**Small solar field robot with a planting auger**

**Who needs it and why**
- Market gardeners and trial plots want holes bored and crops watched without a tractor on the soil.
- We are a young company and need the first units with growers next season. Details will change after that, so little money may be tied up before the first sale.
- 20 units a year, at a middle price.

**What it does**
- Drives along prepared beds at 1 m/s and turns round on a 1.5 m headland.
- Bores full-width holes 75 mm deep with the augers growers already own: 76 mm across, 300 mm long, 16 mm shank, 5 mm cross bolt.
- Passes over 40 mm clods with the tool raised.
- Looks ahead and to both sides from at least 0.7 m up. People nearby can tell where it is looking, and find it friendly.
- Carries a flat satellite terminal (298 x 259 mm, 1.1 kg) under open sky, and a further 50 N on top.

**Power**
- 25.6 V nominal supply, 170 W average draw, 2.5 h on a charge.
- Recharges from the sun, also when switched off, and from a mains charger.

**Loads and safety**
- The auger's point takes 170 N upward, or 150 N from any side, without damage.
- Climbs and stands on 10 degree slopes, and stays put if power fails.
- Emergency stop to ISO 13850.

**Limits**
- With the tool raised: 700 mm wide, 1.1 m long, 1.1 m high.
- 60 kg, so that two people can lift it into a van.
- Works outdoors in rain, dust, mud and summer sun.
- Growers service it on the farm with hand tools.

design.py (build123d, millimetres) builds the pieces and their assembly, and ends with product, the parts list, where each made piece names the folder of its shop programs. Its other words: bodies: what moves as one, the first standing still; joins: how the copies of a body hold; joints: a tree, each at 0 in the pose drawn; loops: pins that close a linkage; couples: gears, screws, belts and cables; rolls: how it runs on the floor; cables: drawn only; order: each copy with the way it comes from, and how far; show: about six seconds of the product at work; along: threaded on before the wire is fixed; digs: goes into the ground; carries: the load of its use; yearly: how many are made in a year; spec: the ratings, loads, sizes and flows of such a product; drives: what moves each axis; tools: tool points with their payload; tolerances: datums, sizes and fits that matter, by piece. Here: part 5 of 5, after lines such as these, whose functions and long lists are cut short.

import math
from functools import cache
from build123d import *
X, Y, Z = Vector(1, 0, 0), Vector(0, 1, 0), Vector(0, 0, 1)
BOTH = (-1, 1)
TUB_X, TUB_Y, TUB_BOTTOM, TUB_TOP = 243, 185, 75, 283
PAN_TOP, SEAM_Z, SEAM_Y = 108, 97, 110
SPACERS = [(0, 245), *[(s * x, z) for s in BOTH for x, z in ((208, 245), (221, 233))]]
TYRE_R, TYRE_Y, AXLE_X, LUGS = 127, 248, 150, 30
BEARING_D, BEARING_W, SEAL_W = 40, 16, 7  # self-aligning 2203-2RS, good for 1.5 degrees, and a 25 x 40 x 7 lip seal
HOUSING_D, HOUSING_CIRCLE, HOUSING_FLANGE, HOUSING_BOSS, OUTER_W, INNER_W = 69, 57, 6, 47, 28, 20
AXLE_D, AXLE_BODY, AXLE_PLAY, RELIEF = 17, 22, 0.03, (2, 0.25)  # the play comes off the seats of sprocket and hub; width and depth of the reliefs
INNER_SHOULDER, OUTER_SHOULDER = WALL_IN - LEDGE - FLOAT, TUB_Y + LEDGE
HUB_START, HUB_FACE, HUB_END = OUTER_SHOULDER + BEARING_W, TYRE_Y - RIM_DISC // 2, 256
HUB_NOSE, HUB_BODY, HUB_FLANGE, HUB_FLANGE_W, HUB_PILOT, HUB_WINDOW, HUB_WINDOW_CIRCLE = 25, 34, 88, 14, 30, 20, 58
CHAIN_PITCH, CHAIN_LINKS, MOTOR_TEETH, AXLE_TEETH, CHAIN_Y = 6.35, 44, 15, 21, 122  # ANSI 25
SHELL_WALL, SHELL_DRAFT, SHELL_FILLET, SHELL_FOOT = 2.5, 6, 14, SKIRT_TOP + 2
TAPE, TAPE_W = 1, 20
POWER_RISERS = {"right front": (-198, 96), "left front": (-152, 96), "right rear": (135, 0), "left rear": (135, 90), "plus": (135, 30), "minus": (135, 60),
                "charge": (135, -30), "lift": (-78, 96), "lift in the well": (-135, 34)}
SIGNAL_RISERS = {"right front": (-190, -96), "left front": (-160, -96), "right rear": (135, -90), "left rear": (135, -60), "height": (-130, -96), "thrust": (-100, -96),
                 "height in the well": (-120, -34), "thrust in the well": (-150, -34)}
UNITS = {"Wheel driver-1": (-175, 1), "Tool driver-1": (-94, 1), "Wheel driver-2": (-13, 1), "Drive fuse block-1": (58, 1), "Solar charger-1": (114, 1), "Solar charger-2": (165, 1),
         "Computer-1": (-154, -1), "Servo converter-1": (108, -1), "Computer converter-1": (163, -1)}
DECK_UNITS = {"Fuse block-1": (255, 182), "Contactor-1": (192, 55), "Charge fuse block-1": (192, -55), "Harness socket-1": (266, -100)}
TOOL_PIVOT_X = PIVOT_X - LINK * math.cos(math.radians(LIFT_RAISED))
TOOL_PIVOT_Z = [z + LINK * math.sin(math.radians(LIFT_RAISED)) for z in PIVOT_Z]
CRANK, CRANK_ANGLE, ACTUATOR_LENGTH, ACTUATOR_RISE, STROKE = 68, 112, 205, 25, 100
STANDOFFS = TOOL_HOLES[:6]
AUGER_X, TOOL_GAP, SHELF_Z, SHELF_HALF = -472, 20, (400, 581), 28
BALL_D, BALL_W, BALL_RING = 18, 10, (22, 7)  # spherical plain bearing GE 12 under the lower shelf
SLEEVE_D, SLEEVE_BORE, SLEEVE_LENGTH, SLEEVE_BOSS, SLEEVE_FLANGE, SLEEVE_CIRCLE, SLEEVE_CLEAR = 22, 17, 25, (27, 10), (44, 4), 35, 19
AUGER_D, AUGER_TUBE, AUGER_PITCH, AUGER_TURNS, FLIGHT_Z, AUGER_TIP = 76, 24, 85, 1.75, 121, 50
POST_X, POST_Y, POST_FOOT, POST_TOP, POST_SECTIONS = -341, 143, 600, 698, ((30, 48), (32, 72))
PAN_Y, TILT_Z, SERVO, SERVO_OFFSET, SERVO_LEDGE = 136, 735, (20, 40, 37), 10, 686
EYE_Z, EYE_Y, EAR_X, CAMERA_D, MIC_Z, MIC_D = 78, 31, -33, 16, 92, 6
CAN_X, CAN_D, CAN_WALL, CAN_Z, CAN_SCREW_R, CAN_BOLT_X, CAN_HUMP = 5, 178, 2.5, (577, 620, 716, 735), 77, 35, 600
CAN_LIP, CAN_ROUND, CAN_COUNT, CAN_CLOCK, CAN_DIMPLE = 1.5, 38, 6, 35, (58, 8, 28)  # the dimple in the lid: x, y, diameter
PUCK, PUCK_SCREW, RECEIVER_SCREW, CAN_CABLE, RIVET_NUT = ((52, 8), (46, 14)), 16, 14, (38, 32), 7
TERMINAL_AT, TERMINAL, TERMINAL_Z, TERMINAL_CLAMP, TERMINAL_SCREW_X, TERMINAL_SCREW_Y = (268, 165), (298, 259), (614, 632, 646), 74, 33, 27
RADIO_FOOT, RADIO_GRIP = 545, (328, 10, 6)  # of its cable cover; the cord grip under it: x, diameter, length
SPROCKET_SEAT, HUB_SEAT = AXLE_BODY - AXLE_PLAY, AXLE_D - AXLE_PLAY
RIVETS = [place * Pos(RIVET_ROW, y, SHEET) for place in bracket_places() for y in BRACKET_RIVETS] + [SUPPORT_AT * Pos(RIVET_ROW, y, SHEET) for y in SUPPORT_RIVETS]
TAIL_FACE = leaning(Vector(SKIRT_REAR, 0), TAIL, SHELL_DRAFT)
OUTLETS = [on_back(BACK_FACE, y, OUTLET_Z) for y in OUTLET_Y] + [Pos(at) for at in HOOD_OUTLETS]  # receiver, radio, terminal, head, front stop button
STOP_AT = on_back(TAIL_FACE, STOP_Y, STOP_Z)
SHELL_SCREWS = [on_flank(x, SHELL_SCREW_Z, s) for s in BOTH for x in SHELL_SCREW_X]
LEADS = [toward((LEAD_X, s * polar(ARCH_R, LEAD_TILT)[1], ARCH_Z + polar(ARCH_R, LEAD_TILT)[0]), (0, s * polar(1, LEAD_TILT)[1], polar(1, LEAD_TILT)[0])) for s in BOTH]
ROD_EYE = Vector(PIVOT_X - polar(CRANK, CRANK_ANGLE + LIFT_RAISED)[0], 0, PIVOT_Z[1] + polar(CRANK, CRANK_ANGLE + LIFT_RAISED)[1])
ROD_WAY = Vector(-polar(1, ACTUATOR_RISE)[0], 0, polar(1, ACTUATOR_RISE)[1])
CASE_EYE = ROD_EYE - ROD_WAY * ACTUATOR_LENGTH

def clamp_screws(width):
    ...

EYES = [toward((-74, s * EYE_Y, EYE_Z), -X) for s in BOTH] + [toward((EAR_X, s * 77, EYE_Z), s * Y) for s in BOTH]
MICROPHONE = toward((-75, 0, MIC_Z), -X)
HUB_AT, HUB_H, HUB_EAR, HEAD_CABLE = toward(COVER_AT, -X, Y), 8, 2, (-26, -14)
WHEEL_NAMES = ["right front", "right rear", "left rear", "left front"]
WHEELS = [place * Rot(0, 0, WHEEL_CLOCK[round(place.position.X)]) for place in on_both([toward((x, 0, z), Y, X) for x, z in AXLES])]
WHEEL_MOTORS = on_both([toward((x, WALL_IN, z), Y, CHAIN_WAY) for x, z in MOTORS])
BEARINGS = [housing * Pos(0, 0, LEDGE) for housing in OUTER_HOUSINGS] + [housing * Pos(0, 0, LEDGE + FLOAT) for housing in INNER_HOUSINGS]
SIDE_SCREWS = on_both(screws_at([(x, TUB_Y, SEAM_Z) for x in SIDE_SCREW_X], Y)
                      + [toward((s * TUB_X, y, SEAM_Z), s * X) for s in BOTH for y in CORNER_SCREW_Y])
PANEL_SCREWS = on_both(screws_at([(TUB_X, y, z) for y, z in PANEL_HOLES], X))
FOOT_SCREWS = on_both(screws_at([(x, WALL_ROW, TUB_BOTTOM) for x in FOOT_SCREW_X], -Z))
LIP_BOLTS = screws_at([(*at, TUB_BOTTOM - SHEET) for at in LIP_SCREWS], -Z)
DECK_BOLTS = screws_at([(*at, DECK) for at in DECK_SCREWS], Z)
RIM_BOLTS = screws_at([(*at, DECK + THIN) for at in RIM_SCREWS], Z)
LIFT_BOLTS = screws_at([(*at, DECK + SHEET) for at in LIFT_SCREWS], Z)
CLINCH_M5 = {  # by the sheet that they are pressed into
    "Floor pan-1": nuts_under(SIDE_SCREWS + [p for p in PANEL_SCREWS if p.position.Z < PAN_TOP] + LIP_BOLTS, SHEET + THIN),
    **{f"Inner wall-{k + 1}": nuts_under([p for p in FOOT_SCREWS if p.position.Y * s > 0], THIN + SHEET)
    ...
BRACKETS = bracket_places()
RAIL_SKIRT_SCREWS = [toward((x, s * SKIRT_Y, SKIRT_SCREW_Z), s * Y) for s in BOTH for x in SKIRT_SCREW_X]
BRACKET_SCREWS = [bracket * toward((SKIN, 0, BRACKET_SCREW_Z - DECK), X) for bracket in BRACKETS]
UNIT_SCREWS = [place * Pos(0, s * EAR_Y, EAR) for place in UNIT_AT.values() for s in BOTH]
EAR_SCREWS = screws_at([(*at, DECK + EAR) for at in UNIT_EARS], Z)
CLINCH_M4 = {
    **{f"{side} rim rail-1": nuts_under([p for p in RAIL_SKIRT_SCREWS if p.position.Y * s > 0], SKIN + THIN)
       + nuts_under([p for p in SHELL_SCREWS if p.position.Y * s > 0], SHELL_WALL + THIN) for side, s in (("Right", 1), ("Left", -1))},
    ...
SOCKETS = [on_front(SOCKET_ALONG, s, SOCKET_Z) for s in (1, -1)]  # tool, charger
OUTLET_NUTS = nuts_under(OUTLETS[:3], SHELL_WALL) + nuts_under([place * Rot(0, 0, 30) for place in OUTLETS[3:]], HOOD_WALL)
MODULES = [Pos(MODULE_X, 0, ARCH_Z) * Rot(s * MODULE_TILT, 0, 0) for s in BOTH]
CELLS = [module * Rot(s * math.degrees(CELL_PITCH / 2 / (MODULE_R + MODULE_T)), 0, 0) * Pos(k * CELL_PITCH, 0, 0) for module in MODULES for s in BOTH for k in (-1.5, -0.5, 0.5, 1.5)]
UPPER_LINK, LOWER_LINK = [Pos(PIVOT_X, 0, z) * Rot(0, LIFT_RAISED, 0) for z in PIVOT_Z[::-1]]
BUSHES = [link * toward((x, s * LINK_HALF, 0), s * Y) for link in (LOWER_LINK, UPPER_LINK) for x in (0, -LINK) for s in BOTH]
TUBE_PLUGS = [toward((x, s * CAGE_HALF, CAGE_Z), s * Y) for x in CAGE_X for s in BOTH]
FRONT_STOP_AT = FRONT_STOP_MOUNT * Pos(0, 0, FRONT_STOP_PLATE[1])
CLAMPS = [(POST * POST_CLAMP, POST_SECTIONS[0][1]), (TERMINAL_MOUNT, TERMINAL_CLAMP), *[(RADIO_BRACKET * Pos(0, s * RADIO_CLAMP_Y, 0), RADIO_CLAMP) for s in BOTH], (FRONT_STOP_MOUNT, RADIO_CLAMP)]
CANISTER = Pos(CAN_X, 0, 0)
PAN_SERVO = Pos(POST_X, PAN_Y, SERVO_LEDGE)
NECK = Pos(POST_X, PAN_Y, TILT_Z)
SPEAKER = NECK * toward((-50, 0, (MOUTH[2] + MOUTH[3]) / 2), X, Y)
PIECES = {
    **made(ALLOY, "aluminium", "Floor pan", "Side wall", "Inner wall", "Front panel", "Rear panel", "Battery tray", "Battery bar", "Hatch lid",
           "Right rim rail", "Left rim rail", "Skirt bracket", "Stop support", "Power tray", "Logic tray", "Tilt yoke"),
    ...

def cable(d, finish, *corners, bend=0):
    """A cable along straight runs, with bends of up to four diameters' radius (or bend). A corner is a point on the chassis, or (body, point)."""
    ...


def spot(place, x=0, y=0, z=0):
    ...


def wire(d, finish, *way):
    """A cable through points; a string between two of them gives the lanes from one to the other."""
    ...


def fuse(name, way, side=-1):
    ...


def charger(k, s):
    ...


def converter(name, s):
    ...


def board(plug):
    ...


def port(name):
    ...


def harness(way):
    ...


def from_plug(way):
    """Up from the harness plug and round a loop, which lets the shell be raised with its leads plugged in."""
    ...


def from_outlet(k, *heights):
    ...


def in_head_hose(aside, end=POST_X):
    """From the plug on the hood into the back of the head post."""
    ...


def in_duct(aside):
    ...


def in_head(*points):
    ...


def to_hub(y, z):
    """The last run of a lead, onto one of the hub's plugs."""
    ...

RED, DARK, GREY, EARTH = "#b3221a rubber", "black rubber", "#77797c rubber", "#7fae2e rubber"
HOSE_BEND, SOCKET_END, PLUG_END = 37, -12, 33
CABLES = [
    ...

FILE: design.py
    wire(4, DARK, converter("Computer", 1), "y-126 z370 x z y", port("supply")),
    # to the harness socket
    wire(3.5, GREY, port("receiver"), "y-124 z310 x224 y-156 z334 y z x", harness(0)),
    wire(3.5, GREY, port("radio"), "y-122 z376 x188 y-92 z y x", harness(1)),
    wire(3.5, GREY, port("terminal"), "y z x208 z322 x232 z x", harness(2)),
    wire(3.5, GREY, port("head"), "y-116 z290 y-140 x190 y x232 z x", harness(3)),
    wire(4, DARK, board("stop"), "z346 x216 z y x", harness(4)),
    wire(3.5, GREY, board("head"), "z350 y-196 x232 y z x", harness(5)),
    wire(4.5, DARK, converter("Servo", -1), "y-132 z364 x230 y z x", harness(6)),
    wire(4, DARK, fuse("Fuse block", 2), "z342 x228 y z x", harness(7)),
    wire(3.5, DARK, fuse("Fuse block", 3), "z346 x232 y z x", harness(8)),
    wire(5, DARK, charger(1, -1), "y132 z370 x150 z y80 x218 y x", harness(9)),
    wire(5, DARK, charger(2, -1), "y120 z x220 y x", harness(10)),
    # in the shell, from the harness plug
    cable(4, DARK, *from_plug(0), spot(STOP_AT, z=-76), spot(STOP_AT, z=-40 - SHELL_WALL)),
    *[cable(5, DARK, *from_plug(1 + 2 * k), *from_outlet(k, -44, SOCKET_END)) for k in range(3)],
    *[cable(5, DARK, *from_plug(2 + 2 * k), spot(lead, z=-44), spot(lead, z=TAPE)) for k, lead in enumerate(LEADS)],
    wire(7, DARK, *from_plug(6)[:-1], "y x z", spot(OUTLETS[3], z=SOCKET_END)),
    wire(4, DARK, *from_plug(-0.6)[:-1], "x y z", spot(OUTLETS[4], z=SOCKET_END)),

    # on the cage
    cable(4, DARK, *from_outlet(0, PLUG_END, 58), (356, -34, 520), (300, -20, 530), (250, 12, 553),
          (90, 14, 553), spot(CANISTER, *CAN_CABLE, 553), spot(CANISTER, *CAN_CABLE, CAN_HUMP + 10), spot(CANISTER, CAN_CABLE[0], 0, CAN_HUMP + 10), spot(CANISTER, 22, 0, CAN_HUMP + 10)),
    cable(2.5, DARK, spot(CANISTER, z=CAN_Z[3]), spot(CANISTER, z=CAN_Z[2] - 10), spot(CANISTER, -45, 20, 670), spot(CANISTER, -10, 0, 635), spot(CANISTER, -10, 0, CAN_HUMP + 14)),
    cable(5, DARK, *from_outlet(1, PLUG_END, 56), (354, 0, 506), (RADIO_GRIP[0], 0, 526), (RADIO_GRIP[0], 0, RADIO_FOOT)),
    cable(5, DARK, *from_outlet(2, PLUG_END, 56), (352, 72, 512), (324, 125, 560), (324, 125, TERMINAL_Z[0])),
    cable(4, DARK, *from_outlet(4, PLUG_END, 60), (-300, -150, 530), spot(FRONT_STOP_AT, -73, 0, 24), spot(FRONT_STOP_AT, -50, 0, 24)),
    # head: the hub's cable and two servo leads in one hose, and loops at the neck for the whole of pan and tilt
    cable(12, DARK, *in_head_hose(0, POST_X + 15), bend=HOSE_BEND),
    cable(4.5, DARK, *in_head_hose(-2.5), *in_duct(-2), spot(NECK, 0, -60, -2), spot(NECK, -40, -58, -24),
          *in_head((-46, -20, -18), (*HEAD_CABLE, 0), (*HEAD_CABLE, 34)), *to_hub(-4, -6), bend=HOSE_BEND),
    cable(2.5, DARK, *in_head_hose(3.8), spot(PAN_SERVO, 4, 7, -50), spot(PAN_SERVO, 0, -11.5, -40), spot(PAN_SERVO, 0, -12, -25), bend=HOSE_BEND),
    cable(2.5, DARK, *in_head_hose(1.2), *in_duct(2.5), spot(NECK, 2, -42, -12), spot(NECK, -14, -38, -8), spot(NECK, -32, -36, -30),
          ("neck", spot(NECK, -30, 0, -16)), ("neck", spot(NECK, -SERVO[0] / 2, 0, -16)), bend=HOSE_BEND),
    # in the head, each with a loop that lets the hub come out with the cover
    *[cable(2, DARK, *in_head(spot(eye, z=-20), spot(eye, z=-34), spot(eye, z=-34) + Z * rise, (-20, s * 16, EYE_Z + rise)), *to_hub(s * 16, rise / 4))
      for eye, s, rise in zip(EYES, 2 * BOTH, (-30, -30, 24, 24))],
    cable(1.5, DARK, *in_head(spot(MICROPHONE, z=-8), spot(MICROPHONE, z=-20), (-55, 0, 108), (-20, 0, 108)), *to_hub(0, 9)),
    cable(1.5, DARK, ("head", spot(SPEAKER, z=4)), ("head", spot(SPEAKER, z=14)), *in_head((-36, 7, 96), (-20, 7, 96)), *to_hub(7, 0)),
]


def copies(name, count, start=0):
    return [f"{name}-{start + k + 1}" for k in range(count)]


def one_each(*names, number=1):
    return [f"{name}-{number}" for name in names]


def pin_parts(*numbers):
    return [f"{name}-{number}" for name in ("Pin washer", "Pin screw with thread lock") for number in numbers]


def nuts_of(table, name, sheet):
    """The clinch nuts of one sheet, each with its place."""
    start = sum(len(nuts) for nuts in list(table.values())[:list(table).index(sheet)])
    return list(zip(copies(name, len(table[sheet]), start), table[sheet]))


def clinch_nuts(sheet):
    return [pair for table, name in ((CLINCH_M5, "Clinch nut M5"), (CLINCH_M4, "Clinch nut M4")) if sheet in table for pair in nuts_of(table, name, sheet)]


def put(names, way, travel):
    return {"put": [names] if isinstance(names, str) else list(names), "from": list(Vector(way)), "travel": travel}


def under_deck(names, way):
    """An end panel goes in a little low, under the deck's nuts, and is raised into its place."""
    return {"put": [names], "path": [[0, 0, -5], list(way * 70)]}


def first(*names):
    return {"put": list(names)}


def driven(pairs, travel=20):
    """Steps for (copy, place) pairs that go in along their own axes; those that point the same way share a step."""
    ways = {}
    for name, place in pairs:
        ways.setdefault(tuple(round(v, 4) + 0 for v in place.z_axis.direction), []).append(name)
    return [put(names, way, travel) for way, names in ways.items()]


def screwed(name, places, pick=lambda place: True, travel=20, start=0):
    return driven([pair for pair in zip(copies(name, len(places), start), places) if pick(pair[1])], travel)


def group(name, steps, way=None, travel=0):
    return [{"group": name, "steps": steps}, put("@" + name, way, travel) if way else first("@" + name)]


def with_nuts(sheet):
    return [first(sheet), *driven(clinch_nuts(sheet), 8)]


def bearing(k):
    return one_each("Bearing outer ring", "Bearing inner ring", number=k + 1)


def outer_housing_steps(k):
    """Bearing, circlip and seal go into the housing; it slides over the axle until its pilot is in the side wall."""
    own, out = lambda name: f"{name}-{k + 1}", BEARINGS[k].z_axis.direction
    steps = [first(own("Outer housing")), put(bearing(k), out, 30), put(own("Circlip"), out, 14), put(own("Axle seal"), out, 12)]
    return [*group(f"housing {k + 1}", steps, out, 80), put(copies("Outer housing screw with thread lock", 3, 3 * k), out, 30)]


def pod_steps(n):
    """One side's drive pod, stacked up from its inner wall."""
    out, steps = Y * (1 - 2 * n), with_nuts(f"Inner wall-{n + 1}")
    for k in (2 * n, 2 * n + 1):
        own = lambda *names: one_each(*names, number=k + 1)
        axle = [first(*own("Axle")), put(own("Sprocket key"), WHEELS[k].x_axis.direction, 10), put(own("Axle sprocket"), -out, 55), put(own("Axle set screw with thread lock"), WHEELS[k].y_axis.direction, 10)]
        steps += [put(own("Inner housing"), -out, 20), put(copies("Inner housing screw with thread lock", 3, 3 * k), -out, 30),
                  *group(f"axle {k + 1}", axle, out, 50), put(bearing(k + 4), -out, 25),
                  put(own("Wheel gearmotor", "Wheel motor shaft"), -out, 40), put(copies("Motor screw with thread lock", 4, 4 * k), out, 35),
                  put(own("Motor sprocket"), out, 25), put(own("Motor set screw with thread lock"), WHEEL_MOTORS[k].y_axis.direction, 10), {"put": own("Chain"), "in_place": "opened"}]
    count = len(SPACERS)
    wall = [*with_nuts(f"Side wall-{n + 1}"), put(copies("Blanking grommet", 2, 2 * n), out, 12)]
    return [*steps, put(copies("Pod spacer", count, n * count), out, 30), put(copies("Spacer screw", count, n * count), -out, 20),
            *group(f"side wall {n + 1}", wall, out, 150), put(copies("Spacer screw", count, (n + 2) * count), out, 20), *outer_housing_steps(2 * n), *outer_housing_steps(2 * n + 1)]


def wheel_steps(k):
    own, out = lambda *names: one_each(*names, number=k + 1), WHEELS[k].z_axis.direction
    return [put(own("Hub key"), WHEELS[k].x_axis.direction, 10), put(own("Hub"), out, 70), put(own("Hub washer"), out, 10), put(own("Hub screw with thread lock"), out, 20),
            put(own("Rim", "Tyre"), out, 90), put(copies("Wheel washer", 4, 4 * k), out, 40), put(copies("Wheel bolt with thread lock", 4, 4 * k), out, 50)]


def link_steps(link, n):
    return [first(link), put(copies("Link tube", 2, 2 * n), -Z if n else Z, 60), *screwed("Link bush", BUSHES[4 * n:4 * n + 4], travel=12, start=4 * n)]


def pin_steps(*numbers):
    """Washers and screws for these pins, each held by its flats meanwhile."""
    parts = pin_parts(*numbers)
    return [put(parts[:len(numbers)], -Y, 10), put(parts[len(numbers):], -Y, 20)]


def socket_steps(k, socket):
    out = SOCKETS[k].z_axis.direction
    return [put(socket, out, 20), put(copies("Socket screw", 4, 4 * k), out, 25), put(copies("Socket nut", 4, 4 * k), -out, 20)]


def tray_steps(side, s):
    units = [name for name, (_, k) in UNITS.items() if k == s]
    board = [put(copies("Board standoff", 4), -Z, 15), put("Control board-1", Z, 20), put(copies("Board screw", 4), Z, 10)] if s < 0 else []
    return group(f"{side} tray", [*with_nuts(f"{side} tray-1"), put(units, Z, 20), *screwed("Unit screw", UNIT_SCREWS, lambda p: p.position.Y * s > 0), *board], Z, 120)


def clamp_steps(n, cap):
    start, count = sum(len(clamp_screws(width)) for _, width in CLAMPS[:n]), len(clamp_screws(CLAMPS[n][1]))
    out = -CLAMPS[n][0].z_axis.direction
    return put(copies("Clamp insert", count, start), out, 12), [put(cap, out, 50), put(copies("Clamp washer", count, start), out, 30), put(copies("Clamp screw", count, start), out, 50)]


CLAMP_STEPS = [clamp_steps(n, cap) for n, cap in enumerate(("Post cap-1", "Terminal cap-1", "Radio cap-1", "Radio cap-2", "Radio cap-3"))]
DRILL_MOTOR_PARTS = one_each("Drill gear case", "Drill gear cover", "Drill motor", "Drill motor cap")
OUT_FRONT = [socket.z_axis.direction for socket in SOCKETS]

WELD_STEPS = [first("Cross tube-1"), put([*copies("Side rail", 2), "Centre rail-1"], X, 20), put("Cross tube-2", X, 20),
              put([*copies("Front post", 2), *copies("Rear post", 2)], -Z, 20), put(copies("Post cup", 4), -Z, 45)]
CANISTER_STEPS = [
    put(copies("Rivet nut", 2), Z, 20),
    *group("canister bowl", [first("Canister bowl-1"), put("Canister grommet-1", Z, 50), put("GNSS receiver-1", Z, 25), put(copies("Receiver screw", 2), Z, 25),
                             put("Canister body-1", Z, 20), put(copies("Canister screw", CAN_COUNT), -Z, 45)], Z, 30),
    put(copies("Canister washer", 2), Z, 130), put(copies("Canister bolt with thread lock", 2), Z, 150),
    *group("canister lid", [first("Canister lid-1"), put("GNSS antenna-1", Z, 10), put(copies("Antenna screw", 2), -Z, 20)], Z, 20), put(copies("Canister screw", CAN_COUNT, CAN_COUNT), Z, 20),
]
RADIO_STEPS = [
    *group("radio", [first("Radio bracket-1"), CLAMP_STEPS[2][0], CLAMP_STEPS[3][0], put(["Radio-1", "Radio cord grip-1", *copies("Whip antenna", 2)], X, 20), put(copies("Radio screw", 2), -X, 35), put("Mobile hotspot-1", X, 20)], Z, 60),
    *CLAMP_STEPS[2][1], *CLAMP_STEPS[3][1],
    *group("terminal", [first("Terminal mount-1"), CLAMP_STEPS[1][0], put("Satellite terminal-1", Z, 10), put(copies("Terminal screw", 4), -Z, 20)], Z, 60),
    *CLAMP_STEPS[1][1],
]
FRONT_STOP_STEPS = [
    *group("front stop", [first("Stop mount-1"), CLAMP_STEPS[4][0], put(one_each("Front stop case", "Front stop button"), -X, 20), put(copies("Front stop screw", 2), X, 20)], -X, 45),
    *CLAMP_STEPS[4][1],
]
HEAD_STEPS = [
    *group("neck", [first("Head post-1"), CLAMP_STEPS[0][0], put("Post grommet-1", X, 15), put(one_each("Pan servo", "Pan horn"), Z, 50), put(copies("Servo screw", 4), Z, 20),
                    put("Pan bracket-1", Z, 10), put(copies("Horn screw with thread lock", 2), Z, 25), put(one_each("Tilt servo", "Tilt horn"), Z, 25),
                    put(copies("Case screw with thread lock", 2), -Y, 12), put(copies("Case screw with thread lock", 2, 2), Y, 12)], X, 45),
    *CLAMP_STEPS[0][1],
    *group("head", [first("Head-1"), *screwed("Camera", EYES, travel=30), put("Microphone-1", -X, 15),
                    *group("mouth", [first("Mouth grille-1"), put("Speaker-1", X, 10)], -X, 35),
                    put("Tilt yoke-1", -Z, 10), put(copies("Head screw", 2), -Z, 40), put("Hat-1", Z, 22),
                    *group("head cover", [first("Head cover-1"), put("Camera hub-1", -X, 10), put(copies("Camera hub screw", 2), -X, 20)], X, 40), put(copies("Cover screw", 2), X, 25)], Z, 40),
    put(copies("Yoke screw with thread lock", 2), -Y, 12), put(copies("Yoke screw with thread lock", 2, 2), Y, 12),
]
ORDER = [
    *with_nuts("Floor pan-1"), put("Battery tray-1", Z, 40), put(copies("Battery pillar", 2), Z, 40), put(copies("Pillar screw", 2), -Z, 20),
    *group("pod 1", pod_steps(0), Z, 220), {"group": "pod 2", "steps": pod_steps(1)}, {"put": ["@pod 2"], "path": [[0, 0, PAN_TOP - TUB_BOTTOM + 1], [0, -300, 0]]},
    *screwed("Side screw", SIDE_SCREWS), *screwed("Floor screw", FOOT_SCREWS), put("Reflector-1", -X, 10),
    *group("deck", [*with_nuts("Deck-1"), put([*copies("Skirt bracket", len(BRACKETS)), "Stop support-1"], Z, 10), put(copies("Bracket rivet", len(RIVETS)), Z, 15),
                    *driven([pair for bracket in copies("Skirt bracket", len(BRACKETS)) for pair in clinch_nuts(bracket)], 8),
                    put([*copies("Air outlet", 2), "Hatch gasket-1"], Z, 12), put(copies("Tray mount", 8), Z, 10), put(copies("Mount screw", 8), -Z, 15)], Z, 30),
    *screwed("Deck screw", DECK_BOLTS[:-2]),
    # The tub's ends are still open: its leads are plugged in and led up through the deck, and the grommets are closed round them.
    put([*copies("Power grommet", len(POWER_RISERS)), *copies("Signal grommet", len(SIGNAL_RISERS))], Z, 12),
    {"group": "front panel", "steps": [*with_nuts("Front panel-1"), put(copies("Tie mount", 2), X, 10), put(copies("Tie screw", 2), -X, 20)]}, under_deck("@front panel", -X),
    {"group": "rear panel", "steps": [*with_nuts("Rear panel-1"), put("Battery isolator-1", -X, 40), put("Isolator nut-1", X, 35), put("Membrane vent-1", X, 15), put("Vent nut-1", -X, 12)]},
    under_deck("@rear panel", X), *screwed("Panel screw", PANEL_SCREWS), put(copies("Deck screw", 2, len(DECK_BOLTS) - 2), Z, 20),
    put("Front lip-1", -Z, 20), *screwed("Floor screw", LIP_BOLTS, start=len(FOOT_SCREWS)),
    put("Fan-1", Z, 80), put("Fan filter-1", -Z, 20), put(copies("Fan screw", 4), -Z, 45), put(copies("Fan nut", 4), Z, 20),
    *group("lift", [
        *link_steps("Upper link-1", 1), put(["Lift actuator-1", "Actuator rod-1"], -ROD_WAY, 60), put(copies("Eye spacer", 2, 2), -Z, 60), put("Crank pin-1", Y, 115), *pin_steps(5),
        put("Right lift cheek-1", Y, 20), put("Pivot pin-3", Y, 120), *group("lower link", link_steps("Lower link-1", 0), -Y, 120), put("Pivot pin-1", Y, 120),
        *group("left cheek", with_nuts("Left lift cheek-1"), -Y, 20), *pin_steps(1, 3),
        put(copies("Eye spacer", 2), X, 40), put("Load pin-1", -Y, 120), put("Keeper screw with thread lock-1", -Y, 15),
        *group("carrier", [*with_nuts("Carrier-1"), put("Tool plate-1", -X, 10), put(copies("Plate screw", 2), -X, 20),
                           put(copies("Tool spacer", len(STANDOFFS)), -X, 10), put(copies("Carrier screw with thread lock", len(STANDOFFS)), X, 35)], -X, 40),
        put(["Pivot pin-2", "Pivot pin-4"], Y, 120), *pin_steps(2, 4)], Z, 120),
    *screwed("Cheek screw with thread lock", LIFT_BOLTS),
    *[step for side in ("Right", "Left") for step in group(f"{side} rim rail", with_nuts(f"{side} rim rail-1"), Z, 100)], *screwed("Rail screw", RIM_BOLTS),
    *tray_steps("Power", 1), *tray_steps("Logic", -1), put(copies("Tray screw", 8), Z, 20),
    put(DECK_UNITS, Z, 100), *screwed("Ear screw", EAR_SCREWS), put("Return diode-1", Z, 20), put(copies("Contactor screw", 2), Z, 20),
    *group("right front skirt", [first("Right front skirt-1"), *socket_steps(0, "Tool socket-1")], Z, 240),
    *group("left front skirt", [first("Left front skirt-1"), *socket_steps(1, "Charging socket-1")], Z, 240),
    put([*copies("Middle skirt", 2), "Right rear skirt-1", "Left rear skirt-1"], Z, 120), *screwed("Skirt screw", RAIL_SKIRT_SCREWS + BRACKET_SCREWS),
    put(one_each("Tool plug ring", "Tool plug shell"), OUT_FRONT[0], 20), put("Dust cap-1", OUT_FRONT[1], 20), put("Dust cap-2", -X, 20),
    # From here to the cage's plugs, read backward, is the way to the electrics and the battery: each piece lifts straight off.
    put("Battery-1", Z, 230), *group("battery bar", [first("Battery bar-1"), put("Battery pad-1", -Z, 10)], Z, 60), put(copies("Bar screw", 2), Z, 60),
    put(one_each("Battery fuse", "Cable lug"), Z, 60), put(copies("Pole screw", 2), Z, 60), put(copies("Lid spacer", 4), Z, 20),
    {"put": ["Hatch lid-1"], "path": [[0, 0, 1.5], [20, 0, 0], [0, 0, 120]]}, put(copies("Hatch screw", 4), Z, 20),
    put("Harness plug-1", Z, 40),  # its leads are long enough for the shell to be held a hand's breadth above the skirt
    *group("shell", [
        first("Shell-1"), *group("hood", [first("Nose hood-1"), put(copies("Signal socket nut", 2, 3), -Z, 25)], (-0.7, 0, 0.7), 60), *screwed("Module tape", MODULES, travel=30),
        *[put([f"Solar module-{k + 1}", *copies("Solar cell", 8, 8 * k)], module.z_axis.direction, 30) for k, module in enumerate(MODULES)],
        put("Lift well-1", -Z, 170), put(["Well seal-1", "Shell seal-1"], -Z, 20), *screwed("Signal socket", OUTLETS, travel=15), *screwed("Signal socket nut", OUTLET_NUTS[:3], travel=12),
        put("Emergency stop button-1", TAIL_FACE.z_dir, 20), put("Stop contact block-1", -TAIL_FACE.z_dir, 20)], Z, 280),
    *screwed("Shell sleeve", SHELL_SCREWS, travel=5), *screwed("Shell screw", SHELL_SCREWS, travel=15),
    *group("cage", [*WELD_STEPS, *screwed("Tube plug", TUBE_PLUGS), *CANISTER_STEPS, *RADIO_STEPS, *FRONT_STOP_STEPS, *HEAD_STEPS], Z, 320),
    put(copies("Cage washer", 8), -Z, 10), put(copies("Cage screw with thread lock", 8), -Z, 20), *screwed("Signal plug", OUTLETS, travel=12),
    *[step for k in range(4) for step in wheel_steps(k)],
    *group("drill", [first("Drill bracket-1"), *group("spindle bush", [first("Spindle bush-1"), put(one_each("Spindle bearing ring", "Spindle bearing ball"), Z, 12)], -Z, 10),
                     put(copies("Bush screw with thread lock", 3), -Z, 30), put("Spindle-1", Z, 235), put("Coupling-1", Z, 55), put("Coupling pin-1", -Y, 50),
                     put([*DRILL_MOTOR_PARTS, "Drill motor shaft-1"], Z, 35), put(copies("Drill screw with thread lock", 3), -Z, 20),
                     put("Chuck-1", -Z, 45), put("Chuck pin-1", -Y, 35), put("Auger-1", -Z, 35), put("Auger bolt-1", -Y, 45), put("Auger nut-1", Y, 20)], -X, 30),
    *[{"put": [screw], "path": [[-14, 0, 0], [0, 40 * s, 0]]} for screw, s in zip(copies("Bracket screw with thread lock", 2), BOTH)],  # beside the coupling, which only the key passes
    put(copies("Bracket screw with thread lock", len(STANDOFFS) - 2, 2), -X, 70),
]

JOINS = [
    *[[nut, sheet, "press"] for sheet in CLINCH_M5 | CLINCH_M4 for nut, _ in clinch_nuts(sheet)],
    *[[standoff, "Logic tray-1", "press"] for standoff in copies("Board standoff", 4)],
    *[[insert, host, "press"] for (step, _), host in zip(CLAMP_STEPS, one_each("Head post", "Terminal mount", "Radio bracket", "Radio bracket", "Stop mount")) for insert in step["put"]],
    *[[f"Tube plug-{k + 1}", f"Cross tube-{k // 2 + 1}", "press"] for k in range(4)],
    # The outer bearings are slip fits, held by circlip and hub; the inner ones are pressed up to the axle's shoulder and float in their housings.
    *[[f"Bearing inner ring-{k + 5}", f"Axle-{k + 1}", "press"] for k in range(4)],
    *[[f"Axle seal-{k + 1}", f"Outer housing-{k + 1}", "press"] for k in range(4)],
    *[[f"Link bush-{k + 1}", f"Link tube-{k // 2 + 1}", "press"] for k in range(8)],
    ["Coupling pin-1", "Coupling-1", "press"], ["Chuck pin-1", "Chuck-1", "press"],
    *[[nut, "Centre rail-1", "crimp"] for nut in copies("Rivet nut", 2)],  # upset behind the wall; the bulge isn't drawn
    ["Hat-1", "Head-1", "snap"], ["Harness plug-1", "Harness socket-1", "snap"], *[[vent, "Deck-1", "snap"] for vent in copies("Air outlet", 2)],
    # TIG welds
    *[[rail, cross, "weld"] for rail in (*copies("Side rail", 2), "Centre rail-1") for cross in copies("Cross tube", 2)],
    *[[post, other, "weld"] for k, post in enumerate((*copies("Front post", 2), *copies("Rear post", 2))) for other in (f"Cross tube-{k // 2 + 1}", f"Post cup-{k + 1}")],
    *[[f"Link tube-{k + 1}", "Upper link-1" if k > 1 else "Lower link-1", "weld"] for k in range(4)],
    # Foam tape under the modules, self-adhesive foam on bar, deck, shell and well, elsewhere an elastic polyurethane adhesive, which also seals; a camera is pushed out of it from inside.
    # The same sealant closes the tub's seams, corner reliefs and open nuts, and the holes of the modules' leads; it isn't drawn
    *[[f"Module tape-{k}", piece, "glue"] for k in (1, 2) for piece in ("Shell-1", f"Solar module-{k}")],
    ["Battery pad-1", "Battery bar-1", "glue"], ["Hatch gasket-1", "Deck-1", "glue"], ["Well seal-1", "Lift well-1", "glue"], ["Reflector-1", "Side wall-1", "glue"],
    *[[piece, "Shell-1", "glue"] for piece in one_each("Nose hood", "Lift well", "Shell seal")], ["Speaker-1", "Mouth grille-1", "glue"],
    *[[piece, "Head-1", "glue"] for piece in (*copies("Camera", 4), *one_each("Microphone", "Mouth grille"))],
    *[[f"Solar cell-{k + 1}", f"Solar module-{k // 8 + 1}", "glue"] for k in range(len(CELLS))],  # laminated in by the modules' maker
    ["Mobile hotspot-1", "Radio-1", "glue"],  # by self-adhesive hook-and-loop pads, so that it comes off to be charged
]

BODIES = {
    "chassis": ["Floor pan-1"],
    **{f"{name} wheel": [*one_each("Axle", "Sprocket key", "Hub key", "Axle sprocket", "Axle set screw with thread lock", "Hub", "Hub washer", "Hub screw with thread lock", "Rim", "Tyre", "Bearing inner ring", number=k + 1),
                         f"Bearing inner ring-{k + 5}", *copies("Wheel washer", 4, 4 * k), *copies("Wheel bolt with thread lock", 4, 4 * k)] for k, name in enumerate(WHEEL_NAMES)},
    **{f"{name} motor": one_each("Wheel motor shaft", "Motor sprocket", "Motor set screw with thread lock", number=k + 1) for k, name in enumerate(WHEEL_NAMES)},
    "upper link": ["Upper link-1", "Crank pin-1", *copies("Link tube", 2, 2), *copies("Link bush", 4, 4), *pin_parts(5), *copies("Eye spacer", 2, 2)],
    "lower link": ["Lower link-1", *copies("Link tube", 2), *copies("Link bush", 4)],
    "actuator": ["Lift actuator-1"],
    "actuator rod": ["Actuator rod-1"],
    "tool carrier": [*one_each("Carrier", "Tool plate", "Drill bracket", "Spindle bush", "Spindle bearing ring"), *DRILL_MOTOR_PARTS, "Pivot pin-2", "Pivot pin-4", *pin_parts(2, 4),
                     *[nut for nut, _ in clinch_nuts("Carrier-1")], *copies("Plate screw", 2), *copies("Drill screw with thread lock", 3), *copies("Bush screw with thread lock", 3),
                     *[copy for name in ("Tool spacer", "Carrier screw with thread lock", "Bracket screw with thread lock") for copy in copies(name, len(STANDOFFS))]],
    "auger": one_each("Drill motor shaft", "Coupling", "Coupling pin", "Spindle", "Spindle bearing ball", "Chuck", "Chuck pin", "Auger", "Auger bolt", "Auger nut"),
    "neck": [*one_each("Pan horn", "Pan bracket", "Tilt servo"), *copies("Horn screw with thread lock", 2), *copies("Case screw with thread lock", 4)],
    "head": [*one_each("Tilt horn", "Tilt yoke", "Head", "Head cover", "Microphone", "Mouth grille", "Speaker", "Camera hub", "Hat"), *copies("Yoke screw with thread lock", 4), *copies("Camera", 4),
             *[copy for name in ("Head screw", "Cover screw", "Camera hub screw") for copy in copies(name, 2)]],
}


def hinge(name, on, moves, at, axis, span=None):
    return {"name": name, "type": "hinge", "on": on, "moves": moves, "at": list(at), "axis": list(axis), **({"range": span} if span else {})}


HOLE_AT, PLUNGE = 400, [(26, 0), (54, -12), (79, -2), (STROKE, 28)]  # the actuator's stroke, and how far the wheels creep to keep the auger in its hole

product = {
    "name": "Solar agricultural field robot with auger",
    "yearly": 20,
    "pieces": PIECES,
    "bodies": BODIES,
    "joins": JOINS,
    "joints": [
        *[hinge(f"{name} wheel", "chassis", f"{name} wheel", (wheel * Pos(0, 0, TYRE_Y)).position, -Y) for name, wheel in zip(WHEEL_NAMES, WHEELS)],
        *[hinge(f"{name} motor", "chassis", f"{name} motor", motor.position, -Y) for name, motor in zip(WHEEL_NAMES, WHEEL_MOTORS)],
        hinge("actuator swing", "chassis", "actuator", CASE_EYE, Y),
        {"name": "lift", "type": "slide", "on": "actuator", "moves": "actuator rod", "at": list(ROD_EYE), "axis": list(ROD_WAY), "range": [0, STROKE]},
        hinge("upper link", "chassis", "upper link", UPPER_LINK.position, -Y),
        hinge("lower link", "chassis", "lower link", LOWER_LINK.position, -Y),
        hinge("tool level", "upper link", "tool carrier", (TOOL_PIVOT_X, 0, TOOL_PIVOT_Z[1]), Y),
        hinge("auger", "tool carrier", "auger", (AUGER_X, 0, SHELF_Z[1]), -Z),
        hinge("head pan", "chassis", "neck", PAN_SERVO.position, Z, [-90, 90]),
        hinge("head tilt", "neck", "head", NECK.position, Y, [-30, 30]),
    ],
    "loops": [{"between": ["actuator rod", "upper link"], "at": list(ROD_EYE), "axis": list(Y)},
              {"between": ["lower link", "tool carrier"], "at": [TOOL_PIVOT_X, 0, TOOL_PIVOT_Z[0]], "axis": list(Y)}],
    "couples": [{"follows": f"{name} motor", "drive": f"{name} wheel", "between": one_each("Motor sprocket", "Axle sprocket", number=k + 1), "belt": f"Chain-{k + 1}"} for k, name in enumerate(WHEEL_NAMES)],
    "rolls": {"along": [-1, 0, 0], "wheels": [[f"{name} wheel", f"Tyre-{k + 1}"] for k, name in enumerate(WHEEL_NAMES)]},
    "drives": [
        # Each motor's brake holds 5.6 N m at its wheel: enough for a slope of 19 degrees, and too little to tip the robot in a stop.
        *[{"joint": f"{name} wheel", "by": one_each("Wheel gearmotor", "Wheel motor shaft", number=k + 1), "rated": 6, "peak": 10, "speed": 510, "brake": True} for k, name in enumerate(WHEEL_NAMES)],
        # The controller stops the actuator when the load pin reads 100 N of feed or 120 N of pull at the auger, before a wheel lifts.
        {"joint": "lift", "by": ["Lift actuator-1", "Actuator rod-1"], "rated": 500, "peak": 600, "speed": 10, "brake": True},
        {"joint": "auger", "by": ["Drill gear case-1", "Drill motor shaft-1"], "rated": 6, "peak": 15, "speed": 1080},
        {"joint": "head pan", "by": ["Pan servo-1", "Pan horn-1"], "rated": 0.7, "peak": 1.9, "speed": 90},
        {"joint": "head tilt", "by": ["Tilt servo-1", "Tilt horn-1"], "rated": 0.7, "peak": 1.9, "speed": 90},
    ],
    "tools": [{"on": "Auger-1", "at": [AUGER_X, 0, AUGER_TIP], "payload_kg": 1}],  # wet soil filling the flights
    "digs": ["Auger-1"],
    "carries": [{"on": copies("Side rail", 2), "newtons": 50}],
    "tolerances": {
        **{name: {"general": "ISO 2768-mK", "datums": [[HOUSING_D / 2 - 2, 8, 0], [BEARING_D / 2, 0, BEARING_W / 2]],
                  "features": [{"at": [0, 0, BEARING_W / 2], "d": BEARING_D, "size": "H7", "ra": 1.6}]} for name in ("Outer housing", "Inner housing")},
        "Axle": {"general": "ISO 2768-mK", "datums": [[AXLE_BODY / 2 - 1, 0, OUTER_SHOULDER], [-AXLE_D / 2, 0, OUTER_SHOULDER + BEARING_W / 2]],
                 "features": [{"at": [-d / 2, 0, z], "size": size, "ra": ra} for d, z, size, ra in (
                     (AXLE_D, INNER_SHOULDER - BEARING_W / 2, [0, 0.012], 0.8), (AXLE_D, OUTER_SHOULDER + BEARING_W / 2, [-0.011, 0], 0.8),
                     (SPROCKET_SEAT, CHAIN_Y, "js7", 1.6), (HUB_SEAT, HUB_FACE, "js7", 0.8))]},
        "Hub": {"general": "ISO 2768-mK", "datums": [[-HUB_NOSE / 2 + 2, 0, HUB_START], [-AXLE_D / 2, 0, HUB_FACE]],
                "features": [{"at": [-AXLE_D / 2, 0, HUB_FACE], "size": "H7", "ra": 1.6}, {"at": [-HUB_NOSE / 2, 0, HUB_START + 6], "size": "h9", "ra": 0.8}]},
        "Spindle bush": {"general": "ISO 2768-mK", "datums": [[SLEEVE_CIRCLE / 2, 0, 0], [BALL_RING[0] / 2, 0, -BALL_RING[1] / 2]],
                         "features": [{"at": [BALL_RING[0] / 2, 0, -BALL_RING[1] / 2], "size": "H7", "ra": 1.6}, {"at": [BALL_RING[0] / 2 - 0.7, 0, -BALL_RING[1]], "place": 0.03}]},
    },
    "cables": CABLES,
    "order": ORDER,
    "show": [
        {"move": {"roll": HOLE_AT, "head pan": 50}, "seconds": 1.2},
        {"move": {"head pan": -25, "head tilt": -25, "lift": PLUNGE[0][0]}, "seconds": 0.8},
        *[{"move": {"lift": stroke, "roll": HOLE_AT + creep, "auger": 360 * k}, "seconds": 0.5, "steady": True} for k, (stroke, creep) in enumerate(PLUNGE[1:] + PLUNGE[-2::-1], 1)],
        {"move": {"lift": 0}, "seconds": 0.4},
        {"move": {"roll": HOLE_AT + 300, "head pan": 0, "head tilt": 0}, "seconds": 1},
    ],
    "spec": {"grams": 45000,
             "size": [960, 620, 955], "volts": 25.6, "watts": 170, "run_hours": 2.5, "use": "outdoor",
             "loads": [{"on": "Auger-1", "newtons": newtons, "way": list(way), "at": [AUGER_X, 0, AUGER_TIP]} for newtons, way in ((170, Z), (150, X), (150, Y))]},
}
